Our inspection crews check bridges, buildings and power lines, and want close views and heat images from the same flight. We need a folding quadcopter drone that carries a zoom camera and a thermal camera together, 8,000 a year.

1. Payload: 1.6 kg, cameras included. Take-off mass with that payload: at most 7 kg.
2. Full thrust at least 1.6 times take-off weight, for gusts near structures. Hover for 12 minutes with full payload.
3. Camera modules are already chosen. Zoom: body 39 × 38 × 38 mm, lens 34 mm across, 150 g. Thermal: body 32 × 30 × 30 mm, lens 24 mm across, 70 g. Both run on 12 V.
4. Each camera is aimed on its own, to any heading and from 30° above the horizon to straight down. The picture stays level while the aircraft banks 35°.
5. In flight it stays within 1 m × 1 m, turning propellers included.
6. Packed, it fits a vehicle bay of 850 × 320 × 270 mm. Whatever comes off by hand may travel beside it.
7. It survives a 2.5 g landing at full mass while drifting sideways, with a drag on one side of 0.8 times that side's vertical load.
8. It works from −20 to +45 °C and in rain to IPX3.
9. Crews unpack it and change batteries, propellers and cameras without tools. A propeller must not fit the wrong corner, nor a battery go in upside down.
10. After a battery fault it can still land under control.
11. It senses obstacles ahead, above and below. A USB-C port and a microSD card are reachable from outside and protected from rain.
12. We assemble in house and have machining, sheet-metal, printing and electronics shops. Regular suppliers cast, forge, extrude, mould plastics and rubber, wind springs and make composites.

## Design

**What the mass asks of rotors and legs**

1. I estimate 5.3 kg with both cameras, 0.75 kg of it cameras. With 1.6 kg of payload that makes 5.3 − 0.75 + 1.6 = 6.15 kg, or 60.3 N. Each rotor hovers at 15.1 N, and I design for 27 N each. A 2.5 g landing is 151 N, so 75 N a leg. With 60 N of drag, one skid takes √(75² + 60²) = 96 N.

2. Propellers are 432 mm across, on shafts at least 451 mm apart. That leaves 19 mm between discs and a flying size of 887 × 888 mm. A 381 mm propeller would need 432/381 = 1.13 times the ideal power for the same thrust.

3. Each propeller sits directly on a 400 rpm/V outrunner. Its torque constant is 60/(2π × 400) = 0.024 N m/A, so 29 A gives 0.69 N m, against a 0.7 N m peak. Loaded hover takes 0.7 × 15.1/27 = 0.39 N m, too close to the 0.4 N m rating to call before the propeller is measured. Two 5 × 11 × 5 mm bearings carry the shaft.

4. Propellers lock by a twist under two hooks, and running torque drives them into the lock. Hook heads and hub windows are handed, so the wrong propeller does not go on.

**Getting 887 mm into a 320 mm bay**

5. With rigid arms the pods alone span 502 mm. Arms folded downward would reach 224 + 23 mm below hinges that lie 37 mm under the lid's top. That makes 284 mm, over the bay's 270 mm. So the arms fold backward in their own plane: rear ones first by 47°, then front ones by 119°. With blades laid along the arms, and legs and cameras off, it packs to about 745 × 280 × 235 mm.

6. Each joint has a 4 mm pin to one side and a sleeve that turns 40° to lock and slides back 16 mm. A wave spring draws the joint together with 80 N. The two bushes span 10.9 mm with 0.01 mm of play, so the rotor can move 2 × 0.01/10.9 × 224 = 0.4 mm.

7. Arm tubes are 22 × 20 mm carbon fibre. At the dowel holes of a rear arm, 27 N × 171 mm gives about 16 MPa, and some three times that at the holes' edges; such tubes bear several hundred. The bore, not strength, sets the size: it holds a 5 mm harness in a loose helix, because folding draws cable out.

**Two cameras that never touch**

8. The cameras hang side by side under the nose. Under the battery bay they would sit 83 mm lower and need longer legs. One shared mount would be simpler, but could not aim them separately.

9. Level pictures at any heading need three axes for each camera. Pan axes stand 152 mm apart and each gimbal sweeps a 72.4 mm radius, which leaves 7 mm.

| Axis | Travel | Need | Motor |
|---|---|---|---|
| Pan | ±320° | 0.3 kg at 40 mm, to 360°/s in 0.1 s: 0.03 N m; the pull of off-axis weight at 35° of bank is still to be added | 0.05 N m rated, 0.1 peak |
| Roll | ±45° | camera weighs against the tilt motor | same |
| Tilt | +65° to −125° | camera hangs near its balance point | same |

The camera sits 10 mm inboard of the roll axis. There the zoom module's 0.15 × 9.81 × 0.010 = 0.015 N m works against the weight of the tilt motor on the other side; the lighter thermal module gives about half of that.

10. The aluminium carrier hangs on four silicone dampers of about 2.8 N/mm. With about 1 kg on them that gives 17 Hz, against about 75 Hz from the rotors in loaded hover. Three slack bolts catch the carrier after a 3 mm drop.

**Legs that leave the case**

11. Standing height is 383.5 mm, so fixed legs would not pack. Each 16 × 14 mm carbon strut plugs into a slit collar, clamped by a hand lever. In the drifting landing, 86 N acts across the strut, 182 mm from the collar's mouth: 15.7 N m and 94 MPa.

**Power that survives a pack**

12. Two six-cell packs of 22.8 V and 7.66 Ah slide in from the rear. One large pack would save a case and a connector but leave nothing after a fault. Loaded hover draws an estimated 40 A; each pack's blades are rated at 50 A. A key pin in each socket stops an upside-down pack before its blades touch. A 20 W foil warms the cells.

13. A power board ahead of the packs feeds the arms and makes 12 V for flight and for each gimbal. The main board sits in the frame above. A fan draws air through belly slots and the processor's heat sink. Steel mesh with 1.6 mm openings keeps larger insects out of the slots and the fan's grille. Fine spray can pass it, so the varnished boards must bear that in the rain test.

14. Stereo pairs look ahead and down, two sonars look down and an infrared sensor looks up. The port and the card reader sit at the tail under silicone caps.

**Making 8,000 a year**

- Frame, arm roots, knuckles, pods and leg levers: die-cast A380. It gives threads, stiffness and thin walls in one piece; the shapes need draft, and the fits are machined afterwards.
- Leg sockets: forged 6061-T6, for strength at the clamp; the fits, holes and hexagon pockets are machined afterwards.
- Covers and camera cases: moulded PC-ABS. Belly, sleeves, gimbal arms and propellers: moulded PA6-GF30, for stiffness.
- Motor bases, bells, shafts, receivers and lock rings: turned, because their fits are concentric.
- Carrier: stamped in one stroke from 5052 sheet.
- Caps and dampers: pressed silicone. Skid pads: pressed EPDM.
- Bought: carbon tubes, motor windings and magnets, bearings, cells, camera modules, slip rings, fan, mesh, connectors and screws.

**Assembly and service**

1. Screw the standoffs and power board under the frame, then fit the main board and the tail panel with its fan.
2. Build the motors. Build each arm from its root outward, bond and dowel the pod, fit the motor and controller, and screw the arm down.
3. Plug in the belly sensors with the shell held beside the frame, then close it. Their leads have service loops.
4. Hang the carrier; fit the nose, lid, legs, gimbals, packs, pack latches and propellers. The latches' screws also hold the tail panel, which is not fixed to the frame before then.

The sleeve is captive behind the bonded pod, so a damaged arm is replaced whole: the lid comes off, then four screws and the arm's plugs.

**Check against the brief**

1. Mass: met by estimate, 6.15 kg against 7 kg; to be weighed.
2. Thrust: 4 × 27/60.3 = 1.79 against 1.6, met by calculation; the propeller is to be tested. Hover: 15.3 Ah × 0.8/40 A = 18 minutes against 12; to be tested.
3. Camera modules: met; cases of 47 × 50 × 52 mm (zoom) and 40 × 42 × 44 mm (thermal) hold them, and both have 12 V.
4. Aiming: in level hover the axes reach all headings. At 35° of bank the tilt needs +65° (30° + 35°) and −125° (90° + 35°), and it has both. With +35° the picture would reach only the horizon toward the low side (35° − 35°), and with −95° only 60° down toward the high side. At −125° the zoom case clears the roll arm by 1.6 mm; the loom lies in the tilt axis and only twists. Missed in part toward the low side: from about +55°, which is 20° above the horizon (55° − 35°), the pan motor's cup shades the zoom lens. At +65° it covers about a seventh of the lens, and more of a wide picture's upper edge. From about +61° it also shades the edge of the thermal lens. To clear both lenses the cameras must hang about 22 mm lower; the stiffness of the longer pan arms and the upper edge of a wide picture have to be worked out. The other camera, the carrier, the nose, the belly, the arms, the legs and the propellers cross some views, so a clear picture at every heading is missed. The pilot can yaw the aircraft to clear them; whether that will do has to be asked of the buyer.
5. Flying size: met, 887 × 888 mm within 1 m × 1 m.
6. Packed size: met, about 745 × 280 × 235 mm in 850 × 320 × 270 mm.
7. Landing: to be tested. I estimate 112 MPa in the castings against 160 MPa at yield.
8. Temperature and rain: to be tested. The processor should reach about 79 °C on a 45 °C day. That leaves out the mesh's drag on the air, which has to be worked out and the result held against the module's limit.
9. Tool-free handling and wrong fitting: met. Packs come off by quarter-turn latches, propellers by a twist, cameras by a knurled lock ring and legs by levers. The wrong propeller's windows miss the hook heads by at least 8°, and the packs' key pins stand 2 mm ahead of the blades.
10. Battery fault: to be tested; 40 A against 50 A leaves little for manoeuvres. Full thrust draws 76 A, so a current limit for flight on one pack has to be set.
11. Sensing: to be tested. Ports: within reach, met; the caps' seal against rain is to be tested.

Clamping a leg stresses the collar's relief hole to an estimated 145 MPa. That is close to the 160 MPa at which a casting yields, and a cracked collar can drop its leg in flight. So the leg sockets are forged from 6061-T6, which yields at about 240 MPa, with 3° of draft and 4 mm webs; they cost more than castings.

A weak spot I don't accept: the stress of a landing on top of the clamping has still to be worked out, before anyone flies the aircraft.

Weak spots still open: hover torque is near the motor's rating and reaches it at a take-off mass of 6.3 kg. The windings' heat in loaded hover at 45 °C has to be measured; if it is too great, the motor must grow. The port caps are loose and can be lost, which leaves a port open to rain; they need a tether, which isn't in the model yet.

The model that follows still has the shorter pan arms. They hold up its release: their length must be settled before the pan arms' mould is cut.

design.py (build123d, millimetres) builds the pieces and their assembly, and ends with product, the parts list, where each made piece names the folder of its shop programs. Its other words: bodies: what moves as one, the first standing still; joins: how the copies of a body hold; joints: a tree, each at 0 in the pose drawn; stops: copies that meet at the end of a range; springs: their two ends; cables: drawn only; order: each copy with the way it comes from, and how far; show: about six seconds of the product at work; yearly: how many are made in a year; spec: the ratings, loads, sizes and flows of such a product; drives: what moves each axis; tools: tool points with their payload; balances: it walks, flies, swims or balances. Part 1 of 4:

FILE: design.py
"""Folding inspection quadcopter with two gimbal cameras. x to its right, y toward the nose, z up."""

import math
from collections import namedtuple
from functools import cache
from itertools import pairwise

from build123d import *


DRAFT = 1  # degrees, on cast and moulded walls
SKIN = 1.6  # wall of the moulded covers
GLUE = 0.1  # bond line at the tubes
PLAY = 0.1  # a side, between moulded or cast faces that slide
TIGHT, BEARING_FIT = 0.02, 0.01  # seats of dowels and of bearings are so much under size
PCB = 1.6
SIDES = (1, -1)
UP, DOWN = (0, 0, 1), (0, 0, -1)
PITCH = {2: 0.4, 2.5: 0.45, 3: 0.5, 4: 0.7}  # ISO metric coarse
CLEAR = {2: 2.2, 2.5: 2.8, 3: 3.4, 4: 4.5}  # clearance holes
SUNK = {2: 4.5, 2.5: 5.6, 3: 6.7}  # heads of ISO 10642

# Arms. In an arm's own frame x runs outward from the hinge and y to the side that it folds to.
Arm = namedtuple("Arm", "x y heading length fold blade")
FRONT = Arm(x=65, y=118, heading=34, length=196, fold=119, blade=115)
REAR = Arm(x=62, y=-76, heading=-43, length=224, fold=47, blade=101)
ARM_Z = 322
TUBE_D, TUBE_WALL = 22, 1
HINGE_Y, HINGE_D, BUSH_D, BUSH_L = 18, 4, 5.5, 4  # two wrapped bushes in a reamed eye
BUSH_PLAY = 0.01  # one mandrel burnishes both bushes in place, so that the arm does not rock
STOP_R, STOP_D, HEEL_R = 7.5, 3, 9  # the heel of the knuckle meets a pin when folded
ROOT_H, ROOT_W, ROOT_BACK, ROOT_FACE, ROOT_END = 22, 28, -33, -9.5, 21
GROMMET_HOLE, GROMMET_T, GROMMET_BORE, GROMMET_D, GROMMET_LIP = 10, 1.5, 7, 14, 2
ROOT_SCREWS = [(x, y) for x in (-17, -29) for y in (-10.5, 10.5)]
FORK, TONGUE, KNUCKLE_EYE = 14, 13.4, 11
DISC_D, DISC_BORE, DISC_STACK = 8, 4.2, 1.35  # three disc springs on each side of the eye press with 210 N, and their friction keeps a folded arm folded
TUBE_PIN_D, TUBE_PIN_L, TUBE_PIN_IN = 2, 4, 12  # two dowels at each end of a tube set the rotor's axis and back the bond up
SEAT_R, SEAT_TAPER = 13.2, 0.6  # the sleeve's seat on root and knuckle, at the sleeve's mouth
KNUCKLE_END, PLUG_L, KNUCKLE_BORE = 41, 28, 16.2
SLEEVE_X, SLEEVE_L, SLEEVE_WALL, SLEEVE_RIBS = 9, 39, 2.9, 12
SLEEVE_TURN, SLEEVE_TRAVEL, SLEEVE_PUSH = 40, 16, 0.6
RAMP, CATCH, CATCH_SLOPE = 1.3, 0.5, 30  # each peg climbs a ramp and drops into a pocket behind its crest
PEG_X, PEG_D, PEG_R = 14.5, 3.6, 14.8
WAVE_D, WAVE_BORE, WAVE_L, WAVE_FREE = 25.4, 22.4, 4.5, 8  # the bayonet's wave spring draws knuckle and root together with 80 N
COLLAR_X = SLEEVE_X + SLEEVE_L + SLEEVE_TRAVEL
RING_L, RING_WALL = 5, 1.4
FIN_L, FIN_T, FIN_DROP = 30, 9, 52

# Motor pods, about the rotor's axis at the height of the tube
POD_R, POD_H, POD_WALL, POD_TOP = 23.5, 28, 2.2, 3.5
POD_SOCKET, POD_TUBE = 54, 26  # from the axis to the socket's mouth and to the tube's end
POD_SCREW = 17
COVER_H = 8
STUB_X, STUB_W, STUB_T, STUB_L, STUB_DRAFT = 13.5, 14, 9, 50, 1.5
DRAIN_D = 1.5  # rain that comes through the open motor leaves at the stub's tip
LENS_X, LENS_D = -6, 14
ESC_D, ESC_HOLE = 41, 2.7

# Rotor motor 3515, from its foot upward
MOTOR_D, MOTOR_H, MOTOR_FOOT, MOTOR_PCD, MOTOR_PILOT = 42, 31.5, 4.5, 25, 14
STATOR_D, STATOR_H, STATOR_Z, STATOR_BORE = 35, 15, 8.5, 15
STATOR_TOOTH, STATOR_BACK = STATOR_D / 18, 1.3
SLOTS, POLES, AIR_GAP = 12, 14, 0.3
YOKE_BORE, YOKE_Z = 39.5, (5.5, 25)
BEARING_BORE, BEARING_D, BEARING_W = 5, 11, 5  # 685
MOTOR_BEARINGS = (-1.5, 19)
SPACER_D, SPACER_L = 6.5, MOTOR_BEARINGS[1] - MOTOR_BEARINGS[0] - BEARING_W  # between the inner rings
SHAFT_HEAD, PRESS = 6, 0.03
SLIP, BOND = 0.01, 0.02  # a shaft is so much under the bearings' bore where it slides into them, or is bonded in them
CLIP_GROOVE, CLIP_T = 4, 0.7  # DIN 6799
BELL_TOP, BELL_VENTS, BELL_VENT_D, BELL_VENT_R = 4, 10, 5.5, 14.5
BASE_VENT_D, BASE_VENT_R = 7, 14

# Propellers and their bayonets, from the top of the bell upward
PROP_D, PROP_PITCH = 432, 152
POST_D, POST_H, POST_PLAY = 9, 16, 0.08
POST_FOOT_D, POST_FOOT_H = 10.48, 3.5  # the spring's end coil grips it
MOUNT_R, MOUNT_T, MOUNT_SCREW = 12.5, 2.5, 8.7
HOOK_IN, HOOK_OUT, HOOK_Z, HOOK_T, HOOK_ROUND = 10, 14.6, 9.8, 2.5, 1.1
HOOK_ARC, HOOK_HEAD, HOOK_TURN, HOOK_PLAY = 40, 24, 38, 3  # degrees; the head stands on the post's trailing end
HOOK_AT = 90 + HOOK_TURN / 2  # from a blade to a locked hook: the slots lie midway between the blades
LUG_H, LUG_ARC = 1.2, 10  # the propeller is pressed down past its lugs to be turned
HUB_R, HUB_WALL, HUB_Z, HUB_PLATE, HUB_BOSS = 18, 2.8, (3, 12.5), 4.2, 8.4
SPRING_D, SPRING_WIRE, SPRING_L, SPRING_FREE = 12, 0.8, 6.5, 13
BLADE_EDGE = 0.9
# The blades rise toward their tips, so that their own pull takes most of the thrust's bending off the roots.
# radius, chord, thickness, height of the chord's middle, sweep, steepest angle, thickness at the edges
BLADE = [(11, 27, 4.4, 7.2, 0, 5, 3.4), (20, 24, 4.4, 7.1, 0, 11, 2.8), (32, 26, 4.3, 6.9, 0, 18, 1.7), (50, 35, 3.7, 6.8, 0, 23, BLADE_EDGE), (75, 43, 3.1, 7.2, 0, 90, BLADE_EDGE),
         (110, 41, 2.6, 8.6, 0, 90, BLADE_EDGE), (150, 33, 2.2, 10.6, -0.5, 90, BLADE_EDGE), (185, 24, 1.8, 12.4, -1.5, 90, BLADE_EDGE), (205, 16, 1.5, 13.5, -3, 90, BLADE_EDGE),
         (PROP_D / 2, 7, 1.3, 14.2, -5.5, 90, BLADE_EDGE)]

# Centre frame, from its underside upward
FRAME_Z, FRAME_H, FRAME_WALL, FRAME_FLOOR = 300, 33, 1.5, 2
FRAME_X, TAIL_Y, CORNER = 64, -88, -10  # CORNER: the wall behind a hinge, along the arm
BULGE_X, BULGE_Y, WAIST_Y = 72, -31, (-20, 55)
NECK_X, NECK_Y, NOSE_X, NOSE_Y = 20, 129, 56, (165, 185)
BOSS_D, BOSS_IN = 5.6, 5.5
EAR_SCREWS = [(BULGE_X - BOSS_IN, -41), (13, 112)]
NOSE_SCREW, NOSE_EYE, NOSE_Z = 20, 42, 18
LID_SCREWS = [(33, TAIL_Y + BOSS_IN), EAR_SCREWS[0], (61, 76), (NOSE_SCREW, NOSE_Y[1] - BOSS_IN)]
LEG_SCREWS = [(y, z) for y in (-7, 7) for z in (8, 26)]
DAMPERS, DAMPER_HOLE, DAMPER_D, DAMPER_WALL = [(26, 119), (44, 175)], 9, 15, 1.1
TETHERS, TETHER_BOSS, TETHER_D, TETHER_L, TETHER_HOLE = [(0, 119), (29, 174), (-29, 174)], 10, 4, 20, 7  # they touch the carrier only when it has dropped 3 mm
MAIN_W, MAIN_Y, MAIN_Z = 80, (-38, 64), 12
MAIN_SCREWS = [(35, -33), (35, 59)]
STANDOFFS, STANDOFF_L, STANDOFF_AF, STANDOFF_THREAD, STANDOFF_BOSS = [(48, 50), (22, 92)], 50, 5.5, 6, 6.2
HATCH_W, HATCH_Y = 68, (68, 86)  # the harness comes up here
NOSE_HATCH_Y = 140
RIB_T, RIB_H, BEAM_T, BEAM_H, GUSSET_H = 3, 10.5, 5, 11, 22  # ribs tie the arms together, and beams under the main board the legs

# Top shell, from its rim upward
GASKET, GASKET_GAP, GASKET_W = 3, 2, 3  # closed-cell foam, squeezed by a third
LID_H, LID_SLOPE = 7, 8
# height, half width, rear end, front end, corner cut at the rear, at the front
DOME = [(4, 57, -79, 120, 31, 30), (16, 49, -68, 104, 28, 28), (24, 34, -46, 76, 20, 20)]
RIDGE = [(4, 17, 70, 181, 6, 6), (10, 14, 72, 176, 5.5, 5.5), (14, 9, 74, 166, 4.5, 4.5)]
GNSS_Y, GNSS_W, GNSS_SCREW, GNSS_DROP = 5, 36, 15, 9
INFRARED_Y = 56
EYE_D, EYE_L, EYE_W, EYE_T = 8, 6, 12, 7  # barrel and body of the small optical modules

# Lower shell and packs
BAY_H, BAY_WALL, BAY_R, BAY_Y, BAY_CHIN = 83, 2, 9, (-86, 107), (40, 14)
BAY_NOSE, DIVIDER, EAR_T = (45, 84), 1.6, 3
BAY_LEAD_IN = (5, 1.3)  # ramp at the mouth of the floor
BELLY_Y, BELLY_EYE, SONAR_X, SONAR_D, VENT_Y = 55, 28, 11, 14, (68, 78)  # the sensors look down behind the gimbals' sweep
PACK_W, PACK_H, PACK_L, PACK_R, PACK_X, PACK_Y = 59.2, 80.6, 130, 8, 30.8, TAIL_Y - 1.3
PACK_NOSE, GRIP_L, GRIP_H = 6.5, 10, 6  # the round nose finds the bay; two fingers hook behind each grip
CELL_W, CELL_L, CELL_T, CELLS, HEATER_T = 52, 100, 11.3, 6, 0.4
CELL_PAD = 5  # foam above and below lets the stack swell by 5.6 mm, or 8 %
BMS_W, BMS_H, BMS_IN, TAB_X, TAB_W = 54, 68, 14, 12, 12
PLUG_W, PLUG_H, BLADE_PITCH = 26, 10, 16
PLUG_KEY, PLUG_KEY_D = (11, 2.5), 2.4  # stops a pack that is upside down before its blades touch
BUTTON_D, BUTTON_RIM, BUTTON_PADS, BUTTON_X = 7, 10, (1.5, -1.5), 25
HEATER_PADS, THERMISTOR_PADS = [(-2, 0), (2, 0)], [(-1.5, -4.2), (1.5, -4.2)]
POWER_W, POWER_Y = 108, (44, 97)
PANEL_W, PANEL_H, PANEL_T, PANEL_Z = 70, 32, 2, 17.5
LATCH_X, LATCH_Z, LATCH_L, LATCH_T, LATCH_PIN, LATCH_HUB = 23.5, 10, 21, 3.5, 7.5, 13
PORT_X, PORT_Z, PORT_W, PORT_H, PORT_BODY, PORT_PROUD = 22.5, 25, 13, 3.6, 13.4, 2
CAP_WALL, CAP_DEPTH, CAP_GRIP, CAP_TAB = 1, 3, 0.15, 4  # a cap is stretched over each port's nose and keeps the rain out
Port = namedtuple("Port", "side depth mouth")
USB = Port(side=1, depth=9, mouth=(8.3, 2.6, 7))  # USB-C
CARD = Port(side=-1, depth=15, mouth=(11.3, 1.2, 14.5))  # takes a microSD card, 11 x 1 x 15
FAN_S, FAN_T, FAN_P, FAN_BORE, FAN_HUB = 30, 10, 24, 27.6, 16
MESH_T, BELLY_MESH, FAN_MESH = 0.4, (91, 17), 28.8  # woven mesh, drawn as plain plates
MODULE_Y, MODULE_W, MODULE_T = -16, 36, 4
SINK_H, SINK_BASE, SINK_FINS, SINK_FIN = 15, 2.5, 7, 1.2
DUCT_GAP, DUCT_KNEE, DUCT_NOTCH = 0.3, (21, -4.5), (7, 3)  # the duct's floor rises to a knee over the frame's ribs, and its mouth clears the fan's nuts
IMU_Y, IMU_W, IMU_H, IMU_FOAM = 40, 24, 9, 3

# Sockets and solder pads, none of them shown; those at the right are mirrored to the left
ARM_PLUGS, LOOM_PLUG, BELLY_PLUGS = {FRONT: (9, 81), REAR: (26, 75)}, (0, 72), [(36, 85), (8, 91)]  # power board
GIMBAL_FEED = (27, 63.5)  # power board
MAIN_PLUGS = {"loom": (0, 59), "gimbal": (15.5, 59), "stereo": (24.5, 59), "pilot": (-19.5, 47), "infrared": (20, 47), "inertial": (-19, 35), "satellite": (20.5, 35), "port": (25, -33), "fan": (25, -24)}
SOCKET_PINS_Y, PLUG_PIN = 51, 2.6  # the packs' blade connectors
ESC_INLET, INLET_PITCH, INLET_HOLE, PHASE_X, PHASE_PITCH, PHASE_HOLE = -10, 4.8, 1.8, 10, 8.4, 2

# Legs. In a leg's own frame z runs up the strut from the middle of the skid.
SKID_X, SKID_L, LEG_TUBE, LEG_LEAN = 164, 334, 16, 25
PAD_D, PAD_L, PAD_END = 27, 30, 6
TEE_L, TEE_H, TEE_WALL, STRUT_FOOT = 44, 38, 2, 9.8
STRUT_TOP, SOCKET_L, SOCKET_D, SOCKET_FLOOR = 214, 32, 22, 4
BRACKET_W, BRACKET_T, BRACKET_BEVEL, BRACKET_Z = 24, 4, 2.8, (-96, 32)  # from the frame's underside
SPINE_T, SPINE_H, SPINE_TOP, SPINE_FLAT = 5, 13, 12, 4.5  # carries the landing load up between the screws
FORGE_DRAFT, FORGE_WEB = 3, 4  # the sockets are forged: degrees, and the web's thickness
BOLT_X, BOLT_DOWN, EAR_W, EAR_D, SLIT, SAW_D = 12.5, 24, 19, 12, 1.6, 50
RELIEF_D, RELIEF_DOWN = 6, 6  # the slit ends in this hole
HEX_POCKET = 7.15  # takes the M4 bolt's head and its nut
KEY_D, KEY_DOWN = 2.5, 3  # a cross pin keeps the strut from turning
LEVER_L, LEVER_HUB, LEVER_SEAT, LEVER_TURNS = 44, 13, 9.7, 6  # so many turns take the bolt out of its nut

# Camera carrier and gimbals
CARRIER_Z, CARRIER_T, CARRIER_BAR, CARRIER_SIDE, CARRIER_FRONT = 283, 2.28, 16, 62, 201
PAN_X, PAN_Y, PAN_Z = 76, 149, 232  # PAN_Z: the back of the pan motor. Each gimbal sweeps a radius of 73
RECEIVER_D, RECEIVER_H, RECEIVER_TOP, RECEIVER_SCREW = 42, 18, 4, 15
CONTACT_D, CONTACT_PROUD, CONTACT_FLANGE, CONTACT_T, CONTACT_TAB = 18, 0.5, (36, 2), 3, 1.8
LOCK_D, LOCK_PITCH, LOCK_THREAD, LOCK_RELIEF, LOCK_LIP = 47, 1, 5, 2, 2  # the lock ring, M42 x 1
NECK_KEY_Z, NECK_KEY_L = -7.5, 6  # from the receiver's top; the ring reaches its thread only once this pin is in the neck's slot
NECK_D, NECK_FLANGE_D, NECK_FLANGE_T = 34, 40, 2.5
SLIP_RING_D, SLIP_RING_L, SLIP_RING_SEAT = 7.9, 14, 15  # in the neck, on the pan axis
NECK_WINDOWS = [((-3, side * 9.6), (3, side * 9.6)) for side in SIDES]  # for the leads and their plug
PILOT_D, PILOT_SCREW = 26, 5
# Gimbal motor, from the back of its base
GM_D, GM_H, GM_SPIGOT, GM_STEP, GM_FOOT, GM_TOP, GM_SCREW = 32, 19, 28.6, 1, 4, 4, 11.5
GM_BEARINGS, GM_BORE, GM_BORE_MOUTHS = (3, 9.5), 3, (0.3, 0.6)
GM_STATOR_D, GM_STATOR_H, GM_STATOR_Z, GM_STATOR_BORE, GM_YOKE_D = 26, 7, 5.9, 13, 30
GM_TOOTH, GM_BACK, GM_OVERHANG, GM_AIR_GAP, GM_YOKE_BORE = 2, 1, 1.3, 0.2, 28
ENCODER_D, ENCODER_T = 10, 2  # flush with the shaft's end, and clear of the bearing's outer ring
GM_BOARD_D, GM_BOARD_T, GM_LEAD_R, GM_LEAD_D, GM_LEAD_PITCH = 27.6, 1, 10.5, 4.2, 1.3
GM_BOARD_HOLE, GM_INLET, GM_OUTLET = 3.4, (0, -6.9), (-5.6, 0)
CUP_L, BAND_W, BAND_T, BAND_R, GROOVE = 9, 18, 8, 19, 3.2
PAN_REACH, PAN_DROP, ROLL_REACH, CAMERA_PAD = 62, 57, 34, 26
ROLL_DROP = PAN_REACH - (GM_H - 2 * GM_STEP)
CAMERA_OFFSET = CAMERA_PAD + GM_H - GM_STEP - ROLL_REACH  # the camera hangs inboard of the roll axis and balances the tilt motor
PAN_RANGE, ROLL_RANGE, TILT_RANGE = [-320, 320], [-45, 45], [-125, 65]
FINGER_IN, FINGER_T, ROLL_FINGER, TILT_FINGER = 18, 3, 20, 15  # a finger reaches past each of these motors to the lugs that end its range
FINGER_HALF = FINGER_IN / math.tan(math.radians(ROLL_RANGE[1])) - BAND_W / 2 / math.sin(math.radians(ROLL_RANGE[1]))
ROLL_LUG, TILT_LUG_ARC, TILT_LUG_H = (19, 3), 8, 5
Camera = namedtuple("Camera", "side width height back front barrel nose lens")
ZOOM = Camera(side=-1, width=50, height=52, back=-27, front=20, barrel=42, nose=32, lens=34)
THERMAL = Camera(side=1, width=42, height=44, back=-22, front=18, barrel=32, nose=34, lens=24)
MODULE_IN, MODULE_END, CASE_SCREW_X, CASE_SCREW_IN, CASE_FLANGE = 6, 4, -6, 2.6, 3.5
GYRO_X, GYRO = -6.5, (8, 12, 2.4)  # on the side of each camera module


def tan(degrees):
    return math.tan(math.radians(degrees))


def polar(radius, degrees, x=0, y=0):
    return x + radius * math.cos(math.radians(degrees)), y + radius * math.sin(math.radians(degrees))


def both_sides(points):
    return [(side * x, y) for x, y in points for side in SIDES]


def on_arm(arm, x, y):
    """A point of a right arm's own frame, seen from above."""
    return polar(y, arm.heading - 90, *polar(x, arm.heading, arm.x, arm.y))


def shape(points, radius=0):
    """A polygon with rounded corners."""
    turn = sum(a[0] * b[1] - a[1] * b[0] for a, b in zip(points, [*points[1:], points[0]]))
    with BuildSketch() as sketch:
        Polygon(*(points if turn > 0 else points[::-1]), align=None)
        if radius:
            fillet(sketch.vertices(), radius)
    return sketch.face()


def mirrored(half, radius=0):
    """An outline from its right half."""
    return shape([*half, *[(-x, y) for x, y in half[::-1]]], radius)


def block(x0, x1, y0, y1, radius=0):
    return shape([(x0, y0), (x1, y0), (x1, y1), (x0, y1)], radius)


def disc(d, x=0, y=0):
    with BuildSketch() as sketch:
        with Locations((x, y)):
            Circle(d / 2)
    return sketch.face()


def slot(a, b, width):
    with BuildSketch() as sketch:
        SlotCenterPoint(((a[0] + b[0]) / 2, (a[1] + b[1]) / 2), b, width)
    return sketch.face()


def sector(inner, outer, start, end):
    with BuildSketch() as sketch:
        with BuildLine():
            ThreePointArc(*[polar(outer, a) for a in (start, (start + end) / 2, end)])
            Line(polar(outer, end), polar(inner, end))
            ThreePointArc(*[polar(inner, a) for a in (end, (start + end) / 2, start)])
            Line(polar(inner, start), polar(outer, start))
        make_face()
    return sketch.face()


def hexagon(flats, x=0, y=0, turn=0):
    return shape([polar(flats / math.sqrt(3), turn + 60 * k, x, y) for k in range(6)])


def inset(face, by):
    return Face(face.outer_wire().offset_2d(-by, kind=Kind.INTERSECTION)) if by else face


def prism(outlines, start, end, draft=0, plane=Plane.XY, mode=Mode.ADD):
    """Extrudes one outline or several on a plane, from one height to another; they narrow by the draft on their way."""
    way, solids = plane.z_dir * (end - start), []
    for outline in outlines if isinstance(outlines, list) else [outlines]:
        solid = Solid.extrude(plane.offset(start) * outline, way)
        walls = solid.faces().filter_by(lambda f: abs(f.normal_at().dot(plane.z_dir)) < 0.01)
        solids.append(solid.draft(walls, Plane(plane.offset(start).origin, z_dir=way), draft) if draft else solid)
    add(solids, mode=mode)


def parted(outlines, half, draft=DRAFT, plane=Plane.XY, mode=Mode.ADD):
    """Outlines extruded to both sides of the parting plane."""
    for side in SIDES:
        prism(outlines, 0, side * half, draft, plane, mode)


def turned(profile, plane=Plane.XY, mode=Mode.ADD):
    """Revolves points (radius, height) about a plane's z axis."""
    section = Plane(plane.origin, x_dir=plane.x_dir, z_dir=-plane.y_dir)
    revolve(section * shape(profile), Axis(plane.origin, plane.z_dir), mode=mode)


def ring(bore, d, start, end, plane=Plane.XY, mode=Mode.ADD):
    turned([(bore / 2, start), (d / 2, start), (d / 2, end), (bore / 2, end)], plane, mode)


def hole(at, along, d, depth, **more):
    """A hole of a drill jig: may be tapped, reamed or countersunk."""
    return dict(at=tuple(at), along=tuple(along), d=d, depth=depth, **more)


def tapped(at, along, size, thread, depth=None):
    return hole(at, along, round(size - PITCH[size], 2), depth or thread + 4 * PITCH[size], tap=size, tap_depth=thread)


def drill(holes):
    cutters = []
    for h in holes:
        plane, r = Plane(h["at"], z_dir=h["along"]), h.get("ream", h["d"]) / 2
        mouth = [(r, -0.2)]
        if "tap" in h:
            mouth = [(h["tap"] / 2, -0.2), (h["tap"] / 2, h["tap_depth"]), (r, h["tap_depth"])]
        if "countersink" in h:
            mouth = [(h["countersink"] / 2, -1), (h["countersink"] / 2, 0), (r, h["countersink"] / 2 - r)]
        profile = shape([(0, mouth[0][1]), *mouth, (r, h["depth"]), (0, h["depth"] + r / tan(59))])
        cutters.append(Solid.revolve(plane.location * Plane.XZ.location * profile, 360, Axis(plane.origin, plane.z_dir)))
    add(cutters, mode=Mode.SUBTRACT)


def discs(d, points):
    return [disc(d, x, y) for x, y in points]


ALONG_X = Plane.YZ  # its z is +x
ALONG_Y = Plane.ZX  # its z is +y
SIDE_VIEW = Plane.XZ  # its z is -y


# ---------------------------------------------------------------- fuselage


def leaning(x, y, outward):
    """The outside of a frame wall, which leans by its draft: origin under (x, y) at the frame's underside, y up, z outward."""
    out = Vector(*outward, 0)
    return Plane(Vector(x, y) - out * FRAME_H * tan(DRAFT), x_dir=Vector(UP).cross(out), z_dir=out - Vector(UP) * tan(DRAFT))


TAIL_WALL, NOSE_WALL = leaning(0, TAIL_Y, (0, -1)), leaning(0, NOSE_Y[1], (0, 1))
SIDE_WALLS = {side: leaning(side * FRAME_X, 0, (side, 0)) for side in SIDES}
PAD_Z = ARM_Z - ROOT_H / 2 - FRAME_Z
ROOT_BOSSES = both_sides([on_arm(arm, *point) for arm in (FRONT, REAR) for point in ROOT_SCREWS])
FRAME_HOLES = [
    *[tapped((x, y, PAD_Z), DOWN, 3, PAD_Z + 1, PAD_Z + 3) for x, y in ROOT_BOSSES],
    *[tapped((x, y, FRAME_H), DOWN, 2.5, 8) for x, y in both_sides(LID_SCREWS)],
    *[tapped((x, y, 0), UP, 2.5, 6.5) for x, y in both_sides(EAR_SCREWS)],
    *[tapped((x, y, MAIN_Z), DOWN, 2.5, 6.5) for x, y in both_sides(MAIN_SCREWS)],
    *[tapped((x, y, 0), UP, 3, STANDOFF_BOSS + 1, STANDOFF_BOSS + 3) for x, y in both_sides(STANDOFFS)],
    *[tapped((x, y, 0), UP, 3, TETHER_BOSS + 1, TETHER_BOSS + 3) for x, y in TETHERS],
    *[tapped(wall.from_local_coords((y, z)), -wall.z_dir, 3, 10, 12) for wall in SIDE_WALLS.values() for y, z in LEG_SCREWS],
    *[tapped(TAIL_WALL.from_local_coords((side * LATCH_X, LATCH_Z)), -TAIL_WALL.z_dir, 3, 10, 12) for side in SIDES],
    *[tapped(NOSE_WALL.from_local_coords((side * NOSE_SCREW, NOSE_Z)), -NOSE_WALL.z_dir, 2.5, 10, 12) for side in SIDES],
]


@cache
def frame_outline():
    """The fuselage from above, at the frame's rim: cut off square to each arm, with a neck and a cross bar for the nose."""
    x, y = on_arm(REAR, CORNER, 0)
    slope = tan(REAR.heading + 90)
    return mirrored([(x + (TAIL_Y - y) / slope, TAIL_Y), (BULGE_X, y + (BULGE_X - x) * slope), (BULGE_X, BULGE_Y), (FRAME_X, WAIST_Y[0]), (FRAME_X, WAIST_Y[1]),
                     on_arm(FRONT, CORNER, 21), on_arm(FRONT, CORNER, -18), (NECK_X, NECK_Y), (NECK_X, NOSE_Y[0]), (NOSE_X, NOSE_Y[0]), (NOSE_X, NOSE_Y[1])], 4)


def frame_notches():
    """Gaps in the wall for the fan, the ports, the nose cameras and the arm roots: outlines, and the height of their sill."""
    roots = [[on_arm(arm, CORNER + dx, dy * (ROOT_W / 2 + 0.6)) for dx, dy in ((-4, -1), (4, -1), (4, 1), (-4, 1))] for arm in (FRONT, REAR)]
    return [([block(-FAN_S / 2 - 1.2, FAN_S / 2 + 1.2, TAIL_Y - 4, TAIL_Y + 4)], FRAME_FLOOR),
            ([block(-PORT_X - PORT_BODY / 2 - 0.3, PORT_X + PORT_BODY / 2 + 0.3, TAIL_Y - 4, TAIL_Y + 4)], PORT_Z - 6),
            ([block(side * NOSE_EYE - 8, side * NOSE_EYE + 8, NOSE_Y[1] - 4, NOSE_Y[1] + 4) for side in SIDES], NOSE_Z - 8),
            ([shape([(side * x, y) for x, y in corners]) for corners in roots for side in SIDES], PAD_Z)]


def wall_bosses(point, way):
    """A boss on each side of the frame, run fully into the wall that lies that way."""
    (x, y), room = point, inset(frame_outline(), 0.7)
    return [(slot((side * x, y), (side * (x + BOSS_IN * way[0]), y + BOSS_IN * way[1]), BOSS_D + 1) & room).face() for side in SIDES]


def frame_ribs():
    """From side to side through the inner bosses of the arm roots, and from these to the walls."""
    ribs = []
    for arm, anchors in ((FRONT, [(38, NECK_Y - 4), LID_SCREWS[2]]), (REAR, [EAR_SCREWS[0], LID_SCREWS[0]])):
        outer, inner = [[on_arm(arm, *point) for point in pair] for pair in (ROOT_SCREWS[:2], ROOT_SCREWS[2:])]
        ribs += [slot((-x, y), (x, y), RIB_T) for x, y in inner]
        ribs += [slot((side * x, y), (side * u, v), RIB_T) for (x, y), (u, v) in [*zip(inner, outer), *zip(inner, anchors)] for side in SIDES]
    return ribs


def frame_gusset(side, y):
    """Rises from a beam to the boss of the leg's screws, and widens round the lower screw."""
    foot, knee = MAIN_W / 2 - 2, FRAME_X - BOSS_IN - 2
    edge = [(foot, BEAM_T / 2 - 0.3), (FRAME_X - 14, BOSS_D / 2 + 0.3), (FRAME_X - 2, BOSS_D / 2 + 0.3)]
    with BuildPart() as gusset:
        prism(shape([(side * x, y + way * half) for way in SIDES for x, half in edge[::way]]), 1, GUSSET_H, 2)
        split(bisect_by=Plane((side * (MAIN_W / 2), y, BEAM_H), z_dir=(side * (BEAM_H - GUSSET_H), 0, knee - MAIN_W / 2)), keep=Keep.BOTTOM)
    return gusset.part


def make_centre_frame(machined=True):
    """Die-cast tray that carries everything."""
    with BuildPart() as frame:
        prism(frame_outline(), FRAME_H, 0, DRAFT)
        prism(inset(frame_outline(), FRAME_WALL), FRAME_H, FRAME_FLOOR, 1.6, mode=Mode.SUBTRACT)
        fillet(frame.edges().filter_by_position(Axis.Z, FRAME_FLOOR - 0.01, FRAME_FLOOR + 0.01), 0.8)
        for outlines, sill in frame_notches():
            prism(outlines, FRAME_H, sill, DRAFT, mode=Mode.SUBTRACT)
        prism([boss for point, way in zip(LID_SCREWS, ((0, -1), (1, 0), (1, 0), (0, 1))) for boss in wall_bosses(point, way)], 1, FRAME_H, DRAFT)
        prism([boss for y, z in LEG_SCREWS[::2] for boss in wall_bosses((FRAME_X - BOSS_IN, y), (1, 0))], 1, FRAME_H - 2, DRAFT)
        prism(wall_bosses((LATCH_X, TAIL_Y + BOSS_IN), (0, -1)), 1, LATCH_Z + 4, DRAFT)
        prism(discs(7, ROOT_BOSSES) + discs(6.5, both_sides(EAR_SCREWS[1:])), 1, PAD_Z, 1.5)
        prism(discs(6.4, both_sides(MAIN_SCREWS)), 1, MAIN_Z, 1.5)
        prism(discs(7, both_sides(STANDOFFS)), 1, STANDOFF_BOSS, 1.5)
        prism(discs(6.5, TETHERS), 1, TETHER_BOSS, 1.5)
        prism(frame_ribs(), 1, RIB_H, 2)
        for y, _ in LEG_SCREWS[::2]:
            prism(block(2 - FRAME_X, FRAME_X - 2, y - BEAM_T / 2, y + BEAM_T / 2), 1, BEAM_H, 2)
            for side in SIDES:
                add(frame_gusset(side, y))
        windows = [block(-HATCH_W / 2, HATCH_W / 2, *HATCH_Y, 5), block(-12, 12, NOSE_HATCH_Y - 6, NOSE_HATCH_Y + 6, 5)]
        windows += [block(side * 6, side * 28, y0, y1, 5) for side in SIDES for y0, y1 in ((-38, -16), (18, 54))]  # lightening, and the way for cooling air
        prism(windows + discs(DAMPER_HOLE, both_sides(DAMPERS)), 0, FRAME_FLOOR, mode=Mode.SUBTRACT)
        if machined:
            drill(FRAME_HOLES)
    return frame.part


def make_lid_gasket():
    with BuildPart() as gasket:
        prism(frame_outline(), 0, GASKET)
        prism(inset(frame_outline(), GASKET_W), 0, GASKET, mode=Mode.SUBTRACT)
    return gasket.part


@cache
def lid_body(wall=0):
    """The top shell's form, or with a wall the room under it: a low cap, a dome over the boards and a ridge along the neck."""
    with BuildPart() as lid:
        prism(inset(frame_outline(), wall), 0, LID_H - wall, LID_SLOPE)
        for rows in (DOME, RIDGE):
            sections = []
            for z, x, rear, front, cut_rear, cut_front in rows:
                half = [(x - cut_rear * 0.9, rear), (x, rear + cut_rear), (x, front - cut_front * 1.5), (x - cut_front * 0.9, front)]
                sections.append(Plane.XY.offset(z - wall) * inset(mirrored(half, x * 0.35), 0.6 * wall))
            loft(sections)
    return lid.part


LID_TOP = DOME[-1][0]
GNSS_SCREWS = [(side * GNSS_SCREW, GNSS_Y + side * GNSS_SCREW) for side in SIDES]


def make_top_shell():
    with BuildPart() as shell:
        add(lid_body())
        add(lid_body(SKIN), mode=Mode.SUBTRACT)
        prism(discs(BOSS_D - 0.5, both_sides(LID_SCREWS)), LID_H - 1, -GASKET_GAP, DRAFT)  # they seat on the frame and set the gasket's squeeze
        prism(discs(CLEAR[2.5], both_sides(LID_SCREWS)), -GASKET_GAP, LID_H, mode=Mode.SUBTRACT)
        prism(discs(4.8, GNSS_SCREWS), LID_TOP - 1, LID_TOP - GNSS_DROP, DRAFT)
        prism(discs(1.8, GNSS_SCREWS), LID_TOP - GNSS_DROP, LID_TOP - SKIN, mode=Mode.SUBTRACT)
        prism(disc(EYE_D + 3, 0, INFRARED_Y), LID_TOP - 1, LID_TOP - EYE_L, DRAFT)
        ring(0, EYE_D + GLUE, LID_TOP - EYE_L, LID_TOP, Plane((0, INFRARED_Y, 0)), Mode.SUBTRACT)
    return shell.part


BAY_X = FRAME_X - FRAME_H * tan(DRAFT)
BAY_FLOOR, STRIP_H = BAY_WALL - BAY_H, 0.8
BAY_MOUTH = Plane((0, BAY_Y[0], 0), x_dir=(1, 0, 0), z_dir=(0, 1, 0.04))


@cache
def bay_body(wall=0):
    """The lower shell's form, or with a wall its room, from the frame's underside down. It runs on past the open rear."""
    outline = mirrored([(BAY_X, BAY_Y[0] - 30), (BAY_X, BAY_NOSE[1]), (BAY_NOSE[0], BAY_Y[1])])
    with BuildPart() as bay:
        prism(inset(outline, wall), 0, wall - BAY_H, DRAFT)
        down, back = BAY_CHIN
        chin = Plane((0, BAY_Y[1], -down), x_dir=(1, 0, 0), z_dir=(0, BAY_H - down, -back))
        split(bisect_by=chin.offset(-wall), keep=Keep.BOTTOM)
        fillet(bay.edges().filter_by(lambda e: e.center().Z < -1 and e.center().Y > BAY_Y[0] - 20), BAY_R - wall)
    return bay.part


def bay_lead_in():
    (length, drop), mouth = BAY_LEAD_IN, BAY_Y[0] + BAY_H * BAY_MOUTH.z_dir.Z
    with BuildPart() as ramp:
        prism(shape([(mouth - length, BAY_FLOOR - 2 * drop), (mouth + length, BAY_FLOOR), (mouth + length, BAY_FLOOR + BAY_R), (mouth - length, BAY_FLOOR + BAY_R)]), BAY_R - BAY_X, BAY_X - BAY_R, plane=ALONG_X)
    return ramp.part


def make_lower_shell():
    with BuildPart() as shell:
        add(bay_body())
        add([bay_body(BAY_WALL), bay_lead_in()], mode=Mode.SUBTRACT)
        split(bisect_by=BAY_MOUTH, keep=Keep.TOP)  # the packs stand out at the rear
        front = PACK_Y + PACK_L
        prism(block(-DIVIDER / 2 - 0.4, DIVIDER / 2 + 0.4, BAY_Y[0] + 12, front), BAY_FLOOR - 1, BAY_FLOOR + 46, 0.5)
        prism(block(-PACK_X - 18, PACK_X + 18, front - 0.2, front + DIVIDER), BAY_FLOOR - 1, BAY_FLOOR + 14, 0.5)  # the packs' stop
        (x, y), (u, v) = EAR_SCREWS
        prism([ear for side in SIDES for ear in (block(side * (BAY_X - 1), side * (x + 4.4), y - 5, y + 5, 1), block(side * u - 5, side * u + 5, BAY_Y[1] - 1, v + 4, 1))], 0, -EAR_T, DRAFT)
        prism(discs(CLEAR[2.5], both_sides(EAR_SCREWS)), 0, -EAR_T, mode=Mode.SUBTRACT)
        for x, d in ((BELLY_EYE, EYE_D), (SONAR_X, SONAR_D)):  # seats of the downward cameras and the sonar
            prism(discs(d + 3.4, both_sides([(x, BELLY_Y)])), BAY_FLOOR - 1, EYE_L - BAY_H, DRAFT)
            prism(discs(d + GLUE, both_sides([(x, BELLY_Y)])), -BAY_H, EYE_L - BAY_H, mode=Mode.SUBTRACT)
        prism([slot((7 * k, VENT_Y[0]), (7 * k, VENT_Y[1]), 3) for k in range(-6, 7)], -BAY_H, BAY_FLOOR, mode=Mode.SUBTRACT)  # air inlet
        prism([slot((x, y), (x, front - 6), 4) for x, y in [(21 * k, BAY_Y[0] + 20) for k in range(-2, 3)]], 0.5 - BAY_H, -STRIP_H - BAY_H, 20)  # rubbing strips
    return shell.part


LATCH_TOOTH, LATCH_PEG, LATCH_PEG_R = 4, 3.6, 8.6
LATCH_PEGS = [(-(LATCH_TOOTH + LATCH_PEG) / 2, LATCH_PEG_R), (LATCH_PEG_R, -(LATCH_TOOTH + LATCH_PEG) / 2)]  # from the right latch's pin
LATCH_RING, LATCH_RING_GAP = 2, 1.65  # an O-ring presses the latch on to the panel
LATCH_PIP, LATCH_PIP_D, LATCH_PIP_H = (LATCH_TOOTH / 2 + 1.3, LATCH_PEG_R - 0.4), 2.6, 0.3  # the latch lifts against the ring as its tooth climbs over this
LATCH_BOSS = PANEL_T + LATCH_T + LATCH_RING_GAP


def make_rear_panel():
    """Lies on the tail wall: fan grille, two ports, and the pins and stops of the latches."""
    with BuildPart() as panel:
        prism(block(-PANEL_W / 2, PANEL_W / 2, FRAME_H - PANEL_H, FRAME_H, 3), 0, PANEL_T, 4)
        for k in range(-3, 4):
            y = PANEL_Z + 3.6 * k
            reach = min(math.sqrt((FAN_BORE / 2) ** 2 - (3.6 * k) ** 2) - 1.5, 6.5 if abs(k) == 3 else FAN_S)
            prism(slot((-reach, y), (reach, y), 2), 0, PANEL_T, mode=Mode.SUBTRACT)
        prism(disc(FAN_MESH + 2 * GLUE, 0, PANEL_Z), 0, MESH_T, mode=Mode.SUBTRACT)  # the fan holds its mesh in here
        for side in SIDES:
            ring(0, CLEAR[3], 0, PANEL_T, Plane((side * FAN_P / 2, PANEL_Z + FAN_P / 2, 0)), Mode.SUBTRACT)
            ring(0, 3, -2.5, 0, Plane((side * FAN_P / 2, PANEL_Z - FAN_P / 2, 0)))
            prism(disc(LATCH_PIN, side * LATCH_X, LATCH_Z), PANEL_T, LATCH_BOSS, 0.6)
            prism(disc(CLEAR[3], side * LATCH_X, LATCH_Z), 0, LATCH_BOSS, 0.6, mode=Mode.SUBTRACT)
            for x, y in LATCH_PEGS:
                ring(0, LATCH_PEG, PANEL_T, PANEL_T + 2.5, Plane((side * (LATCH_X + x), LATCH_Z + y, 0)))
            turned([(0, PANEL_T), (LATCH_PIP_D / 2, PANEL_T), (LATCH_PIP_D / 2 - LATCH_PIP_H / tan(CATCH_SLOPE), PANEL_T + LATCH_PIP_H), (0, PANEL_T + LATCH_PIP_H)],
                   Plane((side * (LATCH_X + LATCH_PIP[0]), LATCH_Z + LATCH_PIP[1], 0)))
        for port in (USB, CARD):
            prism(block(port.side * PORT_X - PORT_W / 2, port.side * PORT_X + PORT_W / 2, PORT_Z - PORT_H / 2, PORT_Z + PORT_H / 2, 1), 0, PANEL_T, mode=Mode.SUBTRACT)
    return panel.part


def port_nose(over=0):
    x, y = PORT_W / 2 - GLUE + over, PORT_H / 2 - GLUE + over
    return block(-x, x, -y, y, 0.95 + over)


def make_port_cap():
    """Its rim lies on the rear panel, its floor clears the card's end, and a finger nail gets under the tab."""
    with BuildPart() as cap:
        prism(port_nose(CAP_WALL - CAP_GRIP), 0, CAP_DEPTH + CAP_WALL)
        prism(block(0, PORT_W / 2 + CAP_WALL + CAP_TAB, -PORT_H / 2, PORT_H / 2, 1), CAP_DEPTH, CAP_DEPTH + CAP_WALL)
        prism(port_nose(-CAP_GRIP), 0, CAP_DEPTH, mode=Mode.SUBTRACT)
    return cap.part


def make_pack_latch():
    """Hangs down behind a pack; a quarter turn inward frees it."""
    with BuildPart() as latch:
        prism(disc(LATCH_HUB), 0, LATCH_T, DRAFT)
        prism(mirrored([(4, -LATCH_L), (4.5, 0)], 2), 0, LATCH_T, DRAFT)
        prism(block(-LATCH_TOOTH / 2, LATCH_TOOTH / 2, 0, LATCH_PEG_R + 1.4, 0.5), 0, 2.5)
        prism(slot((0, -8.5), (0, 3 - LATCH_L), 2.4), LATCH_T, LATCH_T + 4, 2)  # finger rib
        ring(0, LATCH_PIN + 2 * PLAY, 0, LATCH_T, mode=Mode.SUBTRACT)
    return latch.part


def make_nose_visor():
    """Lies on the nose wall and holds the forward stereo pair."""
    with BuildPart() as visor:
        prism(block(2 - NOSE_X, NOSE_X - 2, 1, FRAME_H, 6), 0, PANEL_T, 4)
        prism(slot((-11, NOSE_Z), (11, NOSE_Z), 9), PANEL_T, PANEL_T + 0.8, 30)
        for side in SIDES:
            eye = Plane((side * NOSE_EYE, NOSE_Z, 0))
            turned([(0, PANEL_T), (9.5, PANEL_T), (7, PANEL_T + 1), (6, EYE_L), (0, EYE_L)], eye)
            prism(disc(EYE_D + 2 * GLUE), 0, EYE_L, 0.6, eye, Mode.SUBTRACT)
            ring(0, CLEAR[2.5], 0, PANEL_T, Plane((side * NOSE_SCREW, NOSE_Z, 0)), Mode.SUBTRACT)
    return visor.part


@cache
def pack_body(wall=0):
    """The lower half of a pack, or with a wall its room; the seam lies on z = 0."""
    with BuildPart() as pack:
        prism(block(wall - PACK_W / 2, PACK_W / 2 - wall, wall, PACK_L - wall), 0, wall - PACK_H / 2, 0.7)
        bottom = pack.edges().group_by(Axis.Z)[0]
        fillet(bottom.filter_by(Axis.Y), PACK_R - wall)
        for way, radius in ((-1, 3.2), (1, PACK_NOSE)):
            end = pack.faces().sort_by(Axis.Y)[-(way > 0)]
            fillet([e for e in end.edges() if e.center().Z < -1], radius - wall)
    return pack.part


BMS_Y = PACK_L - BMS_IN  # the board's front face
CELL_Y = 6


def make_pack_case():
    """Two of these, one turned over, are welded together. A lip on the right enters the other's rebate. The weld's ridge is left off"""
    with BuildPart() as case:
        add(pack_body())
        add(pack_body(SKIN), mode=Mode.SUBTRACT)
        inner = PACK_W / 2 - SKIN
        prism(block(inner, inner + 0.8, 8, BMS_Y - 8), 0, 1.2)
        prism(block(-inner - 0.8, -inner + 1, 7.8, BMS_Y - 7.8), 0, -1.3, mode=Mode.SUBTRACT)
        for side in SIDES:
            for y in (BMS_Y - PCB - 1.6, BMS_Y + 0.1):  # the board's slot
                prism(block(side * (BMS_W / 2 - 2), side * (inner + 0.4), y, y + 1.5), -BMS_H / 2 - 1, 12 - BMS_H / 2, 0.6)
                prism(shape([(side * (BMS_W / 2 - 2), -BMS_H / 2 - 1), (side * (inner + 0.4), -BMS_H / 2 - 1), (side * (BMS_W / 2 - 2), 2.6 - PACK_H / 2)]), -y, -y - 1.5, plane=SIDE_VIEW)
        prism(block(-PLUG_W / 2 - 0.3, PLUG_W / 2 + 0.3, PACK_L - 4, PACK_L + 2), 0, -PLUG_H / 2 - 0.1, DRAFT, mode=Mode.SUBTRACT)
        prism([block(side * 8, side * 22, 1 - GRIP_L, 1, 0.9) for side in SIDES], 0, -2)
        prism([block(side * 7.5, side * 22.5, -GRIP_L, 2.4 - GRIP_L, 0.9) for side in SIDES], 0, -GRIP_H, DRAFT)
        ring(0, BUTTON_D + GLUE, -1, SKIN + 1, ALONG_Y, Mode.SUBTRACT)
    return case.part


def make_cell_pad():
    with BuildPart() as pad:
        prism(block(4 - CELL_W / 2, CELL_W / 2 - 4, 1, CELL_L - 1, 2), 0, CELL_PAD)
    return pad.part


def bare_board(outline, holes, thickness=PCB):
    with BuildPart() as board:
        prism(outline, 0, thickness)
        for x, y, d in holes:
            ring(0, d, 0, thickness, Plane((x, y, 0)), Mode.SUBTRACT)
    return board.part


POWER_OUTLINE = [(POWER_W / 2, POWER_Y[0]), (POWER_W / 2, POWER_Y[1] - 14), (POWER_W / 2 - 14, POWER_Y[1])]


def make_power_board():
    return bare_board(mirrored(POWER_OUTLINE), [(x, y, 3.2) for x, y in both_sides(STANDOFFS)] +
                      [(x, y, PLUG_PIN) for x, y in both_sides([(PACK_X + side * BLADE_PITCH / 2, SOCKET_PINS_Y) for side in SIDES])])


def make_main_board():
    return bare_board(block(-MAIN_W / 2, MAIN_W / 2, *MAIN_Y), [(x, y, 2.7) for x, y in both_sides(MAIN_SCREWS)])


def make_pack_board():
    return bare_board(block(-BMS_W / 2, BMS_W / 2, -BMS_H / 2, BMS_H / 2), [(side * BLADE_PITCH / 2, 0, PLUG_PIN) for side in SIDES])


SINK_PITCH = (MODULE_W - SINK_FIN) / (SINK_FINS - 1)


def sink_section():
    left = -MODULE_W / 2
    teeth = [point for k in range(SINK_FINS) for x in [left + k * SINK_PITCH] for point in ((x, SINK_BASE), (x, SINK_H), (x + SINK_FIN, SINK_H), (x + SINK_FIN, SINK_BASE))]
    return [(left, 0), *teeth[1:-1], (-left, 0)]


def make_heat_sink():
    with BuildPart() as sink:
        prism(shape(sink_section()), -MODULE_W / 2, MODULE_W / 2, plane=SIDE_VIEW)
    return sink.part


FAN_SEAT = TAIL_WALL.location * Pos(0, PANEL_Z) * Rot(0, 180, 0)  # z along the fan's axis into the fuselage, y up
SINK_EDGE = Plane(FAN_SEAT).to_local_coords(Vector(0, MODULE_Y - MODULE_W / 2, MAIN_Z + PCB + MODULE_T + SINK_H))  # the fins' upper rear corner, seen from the fan
DUCT_Z = (FAN_T + DUCT_GAP, SINK_EDGE.Z - DUCT_GAP, SINK_EDGE.Z + MODULE_W)  # at the fan, at the sink, and the end of the roof
DUCT_ROOF_X, DUCT_CORNER = MODULE_W / 2 - SINK_PITCH, 0.5  # the roof closes the four inner channels


def duct_roof(z):
    """The roof's draft cancels the fan's lean, so that it lies flat on the fins."""
    return SINK_EDGE.Y + (SINK_EDGE.Z - z) * tan(DRAFT)


def duct_body(wall=0):
    """The duct's room, or with a wall its form."""
    fan, sink, end = DUCT_Z
    r, half, floor, taper = FAN_BORE / 2, DUCT_ROOF_X + DUCT_CORNER, SINK_EDGE.Y - SINK_H + SINK_BASE, (end - sink) * tan(DRAFT)
    rows = [(fan, -r, r), (*DUCT_KNEE, r - 0.4), (sink, floor, half), (end, floor + taper, half - taper)]
    with BuildPart() as body:
        loft([Plane.XY.offset(z) * block(-x - wall, x + wall, y - wall, duct_roof(z) + wall, DUCT_CORNER + wall) for z, y, x in rows], ruled=True)
    return body.part


def make_fan_duct():
    """A funnel through which the fan draws its air between the heat sink's fins. Its roof runs on over them; roof and floor are bonded to the sink."""
    (_, sink, end), (width, depth) = DUCT_Z, DUCT_NOTCH
    with BuildPart() as duct:
        add(duct_body(SKIN))
        add(duct_body(), mode=Mode.SUBTRACT)
        split(bisect_by=Plane.XY.offset(sink), keep=Keep.BOTTOM)
        loft([Plane.XY.offset(z) * block(-x, x, duct_roof(z), duct_roof(z) + SKIN) for z in (sink, end) for x in [DUCT_ROOF_X - (z - sink) * tan(DRAFT)]])
        prism([block(side * (FAN_P - width) / 2, side * FAN_S, (FAN_P - width) / 2, FAN_S) for side in SIDES], FAN_T, FAN_T + depth, 3, mode=Mode.SUBTRACT)
    return duct.part


def make_imu_foam():
    with BuildPart() as foam:
        prism(block(-IMU_W / 2, IMU_W / 2, -IMU_W / 2, IMU_W / 2, 2), 0, IMU_FOAM)
    return foam.part


# ---------------------------------------------------------------- arms


def seat(x):
    """Radius of the cone that root and knuckle form together."""
    return SEAT_R - (x - SLEEVE_X) * tan(SEAT_TAPER)


def stop_pin(arm):
    return polar(STOP_R, 90 + arm.fold + math.degrees(math.asin(STOP_D / 2 / STOP_R)), 0, HINGE_Y)

ROOT_HOLES = [hole((0, HINGE_Y, ROOT_H / 2), DOWN, HINGE_D - 0.2, ROOT_H + 2, ream=HINGE_D - TIGHT),
              *[hole((*stop_pin(arm), ROOT_H / 2), DOWN, STOP_D - 0.2, ROOT_H + 2, ream=STOP_D - TIGHT) for arm in (FRONT, REAR)],
              *[hole((x, y, ROOT_H / 2), DOWN, CLEAR[3], ROOT_H + 1) for x, y in ROOT_SCREWS]]
FORK_FLOOR = ROOT_FACE + 0.3
FORK_ROOM, HARNESS_WAY = block(-7.4, 40, -FORK / 2 - 0.27, FORK / 2 + 0.27, 1.5), block(-7.7, 7.7, -8.4, 8.4, 3)
DISC_SEAT = FORK / 2 + 0.27 - ROOT_END * tan(0.5) - DISC_STACK


def pin_holes(x, radius):
    """For a tube's two dowels, from above and from below."""
    return [hole((x, 0, side * radius), (0, 0, -side), TUBE_PIN_D - 0.2, TUBE_PIN_L, ream=TUBE_PIN_D - TIGHT) for side in SIDES]


KNUCKLE_HOLES = [hole((0, HINGE_Y, DISC_SEAT), DOWN, BUSH_D - 0.2, TONGUE + 1, ream=BUSH_D), *pin_holes(KNUCKLE_END + TUBE_PIN_IN, TUBE_D / 2 - TUBE_WALL)]


def butt_draft(way):
    """Root and knuckle butt along their parting lines; above and below, the end faces fall back by their draft."""
    back = ROOT_END + way * 15 * tan(0.6)
    prism(shape([(ROOT_END, 0), (back, 15), (ROOT_END - way, 15), (ROOT_END - way, -15), (back, -15)]), -15, 15, plane=SIDE_VIEW, mode=Mode.SUBTRACT)


def make_arm_root(machined=True):
    """The same above and below, so that it serves all four corners."""
    with BuildPart() as root:
        parted(block(ROOT_BACK, ROOT_FACE - 1, -9.5, 9.5, 1.5), ROOT_H / 2)
        for x, y in ROOT_SCREWS:
            parted(block(x - 3.4, FORK_FLOOR, y - 3.3, y + 3.3, 3) if x > ROOT_BACK + 8 else disc(7, x, y), ROOT_H / 2)
        parted(block(ROOT_FACE - 3.5, FORK_FLOOR + 0.6, -ROOT_W / 2, ROOT_W / 2, 0.8), ROOT_H / 2)  # closes the gap in the frame's wall
        parted(shape([(FORK_FLOOR + 0.1, 0), (7.5, 0), (7.5, HINGE_Y + 3), (3, HINGE_Y + 7.5), (FORK_FLOOR + 0.1, HINGE_Y + 7.5)], 2.5), ROOT_H / 2)  # cheeks
        turned([(0, ROOT_FACE - 0.3), (ROOT_H / 2 - 0.5, ROOT_FACE - 0.3), (seat(ROOT_FACE + 4), ROOT_FACE + 4), (seat(ROOT_END), ROOT_END - 0.5), (seat(ROOT_END) - 0.5, ROOT_END), (0, ROOT_END)], ALONG_X)
        butt_draft(-1)
        for side in SIDES:  # bayonet pegs
            prism(disc(PEG_D, PEG_X, 0), side * (SEAT_R - 1), side * PEG_R)
        prism(FORK_ROOM, ROOT_END, FORK_FLOOR, 0.5, ALONG_X, Mode.SUBTRACT)
        prism(HARNESS_WAY, ROOT_BACK, FORK_FLOOR - GROMMET_T, 1.5, ALONG_X, Mode.SUBTRACT)
        ring(0, GROMMET_HOLE, FORK_FLOOR - GROMMET_T, FORK_FLOOR, ALONG_X, Mode.SUBTRACT)
        if machined:
            drill(ROOT_HOLES)
    return root.part


def knuckle_bore(mode=Mode.ADD):
    prism(disc(KNUCKLE_BORE), KNUCKLE_END + PLUG_L, ROOT_END, 0.6, ALONG_X, mode)


def make_knuckle(machined=True):
    with BuildPart() as knuckle:
        plug, end = TUBE_D / 2 - TUBE_WALL - GLUE / 2, KNUCKLE_END + PLUG_L
        turned([(0, ROOT_END), (seat(ROOT_END) - 0.5, ROOT_END), (seat(ROOT_END), ROOT_END + 0.5), (seat(KNUCKLE_END), KNUCKLE_END), (plug, KNUCKLE_END),
                (plug - 0.28, end - 0.6), (plug - 0.5, end), (0, end)], ALONG_X)
        butt_draft(1)
        parted(shape([(ROOT_END + 1, 6.5), (ROOT_END + 1, 11), (7.6, 11), (2.6, HINGE_Y - 2), (-2, HINGE_Y - 4), (5.5, 6.5)]), TONGUE / 2)
        knuckle_bore(Mode.SUBTRACT)
        parted(disc(KNUCKLE_EYE, 0, HINGE_Y), TONGUE / 2)
        parted(shape([(0, HINGE_Y + 3), (4, HINGE_Y + 3), (2.4, HINGE_Y + HEEL_R - 0.4), (0, HINGE_Y + HEEL_R)]), TONGUE / 2)  # heel
        for side in SIDES:
            prism(disc(DISC_D + 0.5, 0, HINGE_Y), side * TONGUE / 2, side * DISC_SEAT, 3, mode=Mode.SUBTRACT)
        if machined:
            drill(KNUCKLE_HOLES)
        else:
            parted(disc(BUSH_D - 1, 0, HINGE_Y), TONGUE / 2, -2, mode=Mode.SUBTRACT)
    return knuckle.part


SLEEVE_LIP = KNUCKLE_END + WAVE_L - SLEEVE_X
POCKET_Z = PEG_X - PEG_D / 2 - SLEEVE_X  # where a peg bears when the sleeve is locked
WINDOW_Z = (POCKET_Z + CATCH - RAMP, POCKET_Z + PEG_D + SLEEVE_PUSH + 0.2)


def sleeve_window(reach):
    """The room of a bayonet window, which opens toward +x. From the entry groove at +y its lower edge rises to a crest and falls into the pocket."""
    half, side = SLEEVE_TURN / 2, PEG_D / 2 + 0.02
    _, end = polar(SEAT_R + PLAY, half)
    foot, low = 0.65 - end, WINDOW_Z[0]
    crest = foot + CATCH / tan(CATCH_SLOPE)
    with BuildPart() as window:
        prism(shape([polar(side, sign * (half + 90), *polar(r, sign * half)) for r, sign in ((SEAT_R - 2, -1), (reach, -1), (reach, 1), (SEAT_R - 2, 1))]), *WINDOW_Z)
        prism(shape([(-reach, low), (-reach, POCKET_Z), (foot, POCKET_Z), (crest, POCKET_Z + CATCH), (crest + 0.6, POCKET_Z + CATCH), (end - PEG_D / 2 - 0.4, low)]), 0, reach + 1, plane=ALONG_X, mode=Mode.SUBTRACT)
    return window.part


def sleeve_bore():
    return [(SEAT_R + PLAY + 0.4, 0), (SEAT_R + PLAY, 0.6), (seat(SLEEVE_X + SLEEVE_LIP) + PLAY, SLEEVE_LIP)]


def make_sleeve():
    """Slides over the hinge, and a turn takes the root's pegs up the ramps of its windows into their pockets. z runs outward from its mouth."""
    mouth, lip = SEAT_R + PLAY, seat(SLEEVE_X + SLEEVE_LIP) + PLAY
    with BuildPart() as sleeve:
        turned([(mouth + SLEEVE_WALL, 0), (lip + SLEEVE_WALL - 0.3, SLEEVE_L - 4), (lip + 0.6, SLEEVE_L), (TUBE_D / 2 + PLAY + 0.4, SLEEVE_L),
                (TUBE_D / 2 + PLAY, SLEEVE_L - 0.8), (TUBE_D / 2 + PLAY, SLEEVE_LIP), *sleeve_bore()[::-1]])
        for k in range(SLEEVE_RIBS):
            angle = 360 / SLEEVE_RIBS * k + 15
            if min(angle % 180, 180 - angle % 180) > SLEEVE_TURN / 2 + 10:
                prism(slot(polar(mouth + 2.2, angle), polar(mouth + 2.9, angle), 3), 0, SLEEVE_L - 7, DRAFT)
        for turn in (0, 180):
            add(sleeve_window(mouth + 6).rotate(Axis.Z, turn), mode=Mode.SUBTRACT)
            prism(Rot(0, 0, turn + SLEEVE_TURN / 2) * block(SEAT_R - 2, PEG_R + 0.3, -PEG_D / 2 - 0.2, PEG_D / 2 + 0.2), 0, WINDOW_Z[0], 0.5, mode=Mode.SUBTRACT)
    return sleeve.part


def make_stop_ring():
    with BuildPart() as stop:
        bore = TUBE_D / 2 + GLUE / 2
        turned([(bore, 0), (bore + RING_WALL + 0.4, 0), (bore + RING_WALL - 0.4, RING_L), (bore + 0.1, RING_L)])
    return stop.part


FIN_POCKET = (-TUBE_D / 2 - 2.2, 3 - FIN_DROP)


def make_antenna_fin():
    """Hangs under a front arm with the air-traffic antenna in its pocket, and is the sleeve's stop there. z runs along the tube."""
    with BuildPart() as fin:
        prism(disc(TUBE_D + 2 * SKIN + 0.6), 0, FIN_L, 0.5)
        prism(mirrored([(FIN_T / 2 - 0.6, -FIN_DROP), (FIN_T / 2 + 0.4, -TUBE_D / 2 + 2)], 2.5), 0, FIN_L, DRAFT)
        prism(disc(TUBE_D + GLUE + 0.52), 0, FIN_L, 0.5, mode=Mode.SUBTRACT)
        prism(block(-2.1, 2.1, FIN_POCKET[1] - 1, -TUBE_D / 2 + 1, 1), 0, FIN_L - SKIN, DRAFT, mode=Mode.SUBTRACT)
    return fin.part


MOTOR_SCREWS = [polar(MOTOR_PCD / 2, 45 + 90 * k) for k in range(4)]
ESC_Z = -POD_H / 2
INWARD = Plane((0, 0, 0), x_dir=(0, 1, 0), z_dir=(-1, 0, 0))
POD_BORE = [(0, 17), (7.7, 17), (8, POD_TUBE), ((TUBE_D + GLUE) / 2, POD_TUBE), ((TUBE_D + GLUE) / 2 + 0.25, POD_SOCKET), (0, POD_SOCKET)]
POD_PIN_R = TUBE_D / 2 + 2.1
POD_HOLES = [*[tapped((0, side * POD_SCREW, ESC_Z + PCB), UP, 2.5, 8) for side in SIDES], *pin_holes(-POD_TUBE - TUBE_PIN_IN, POD_PIN_R)]
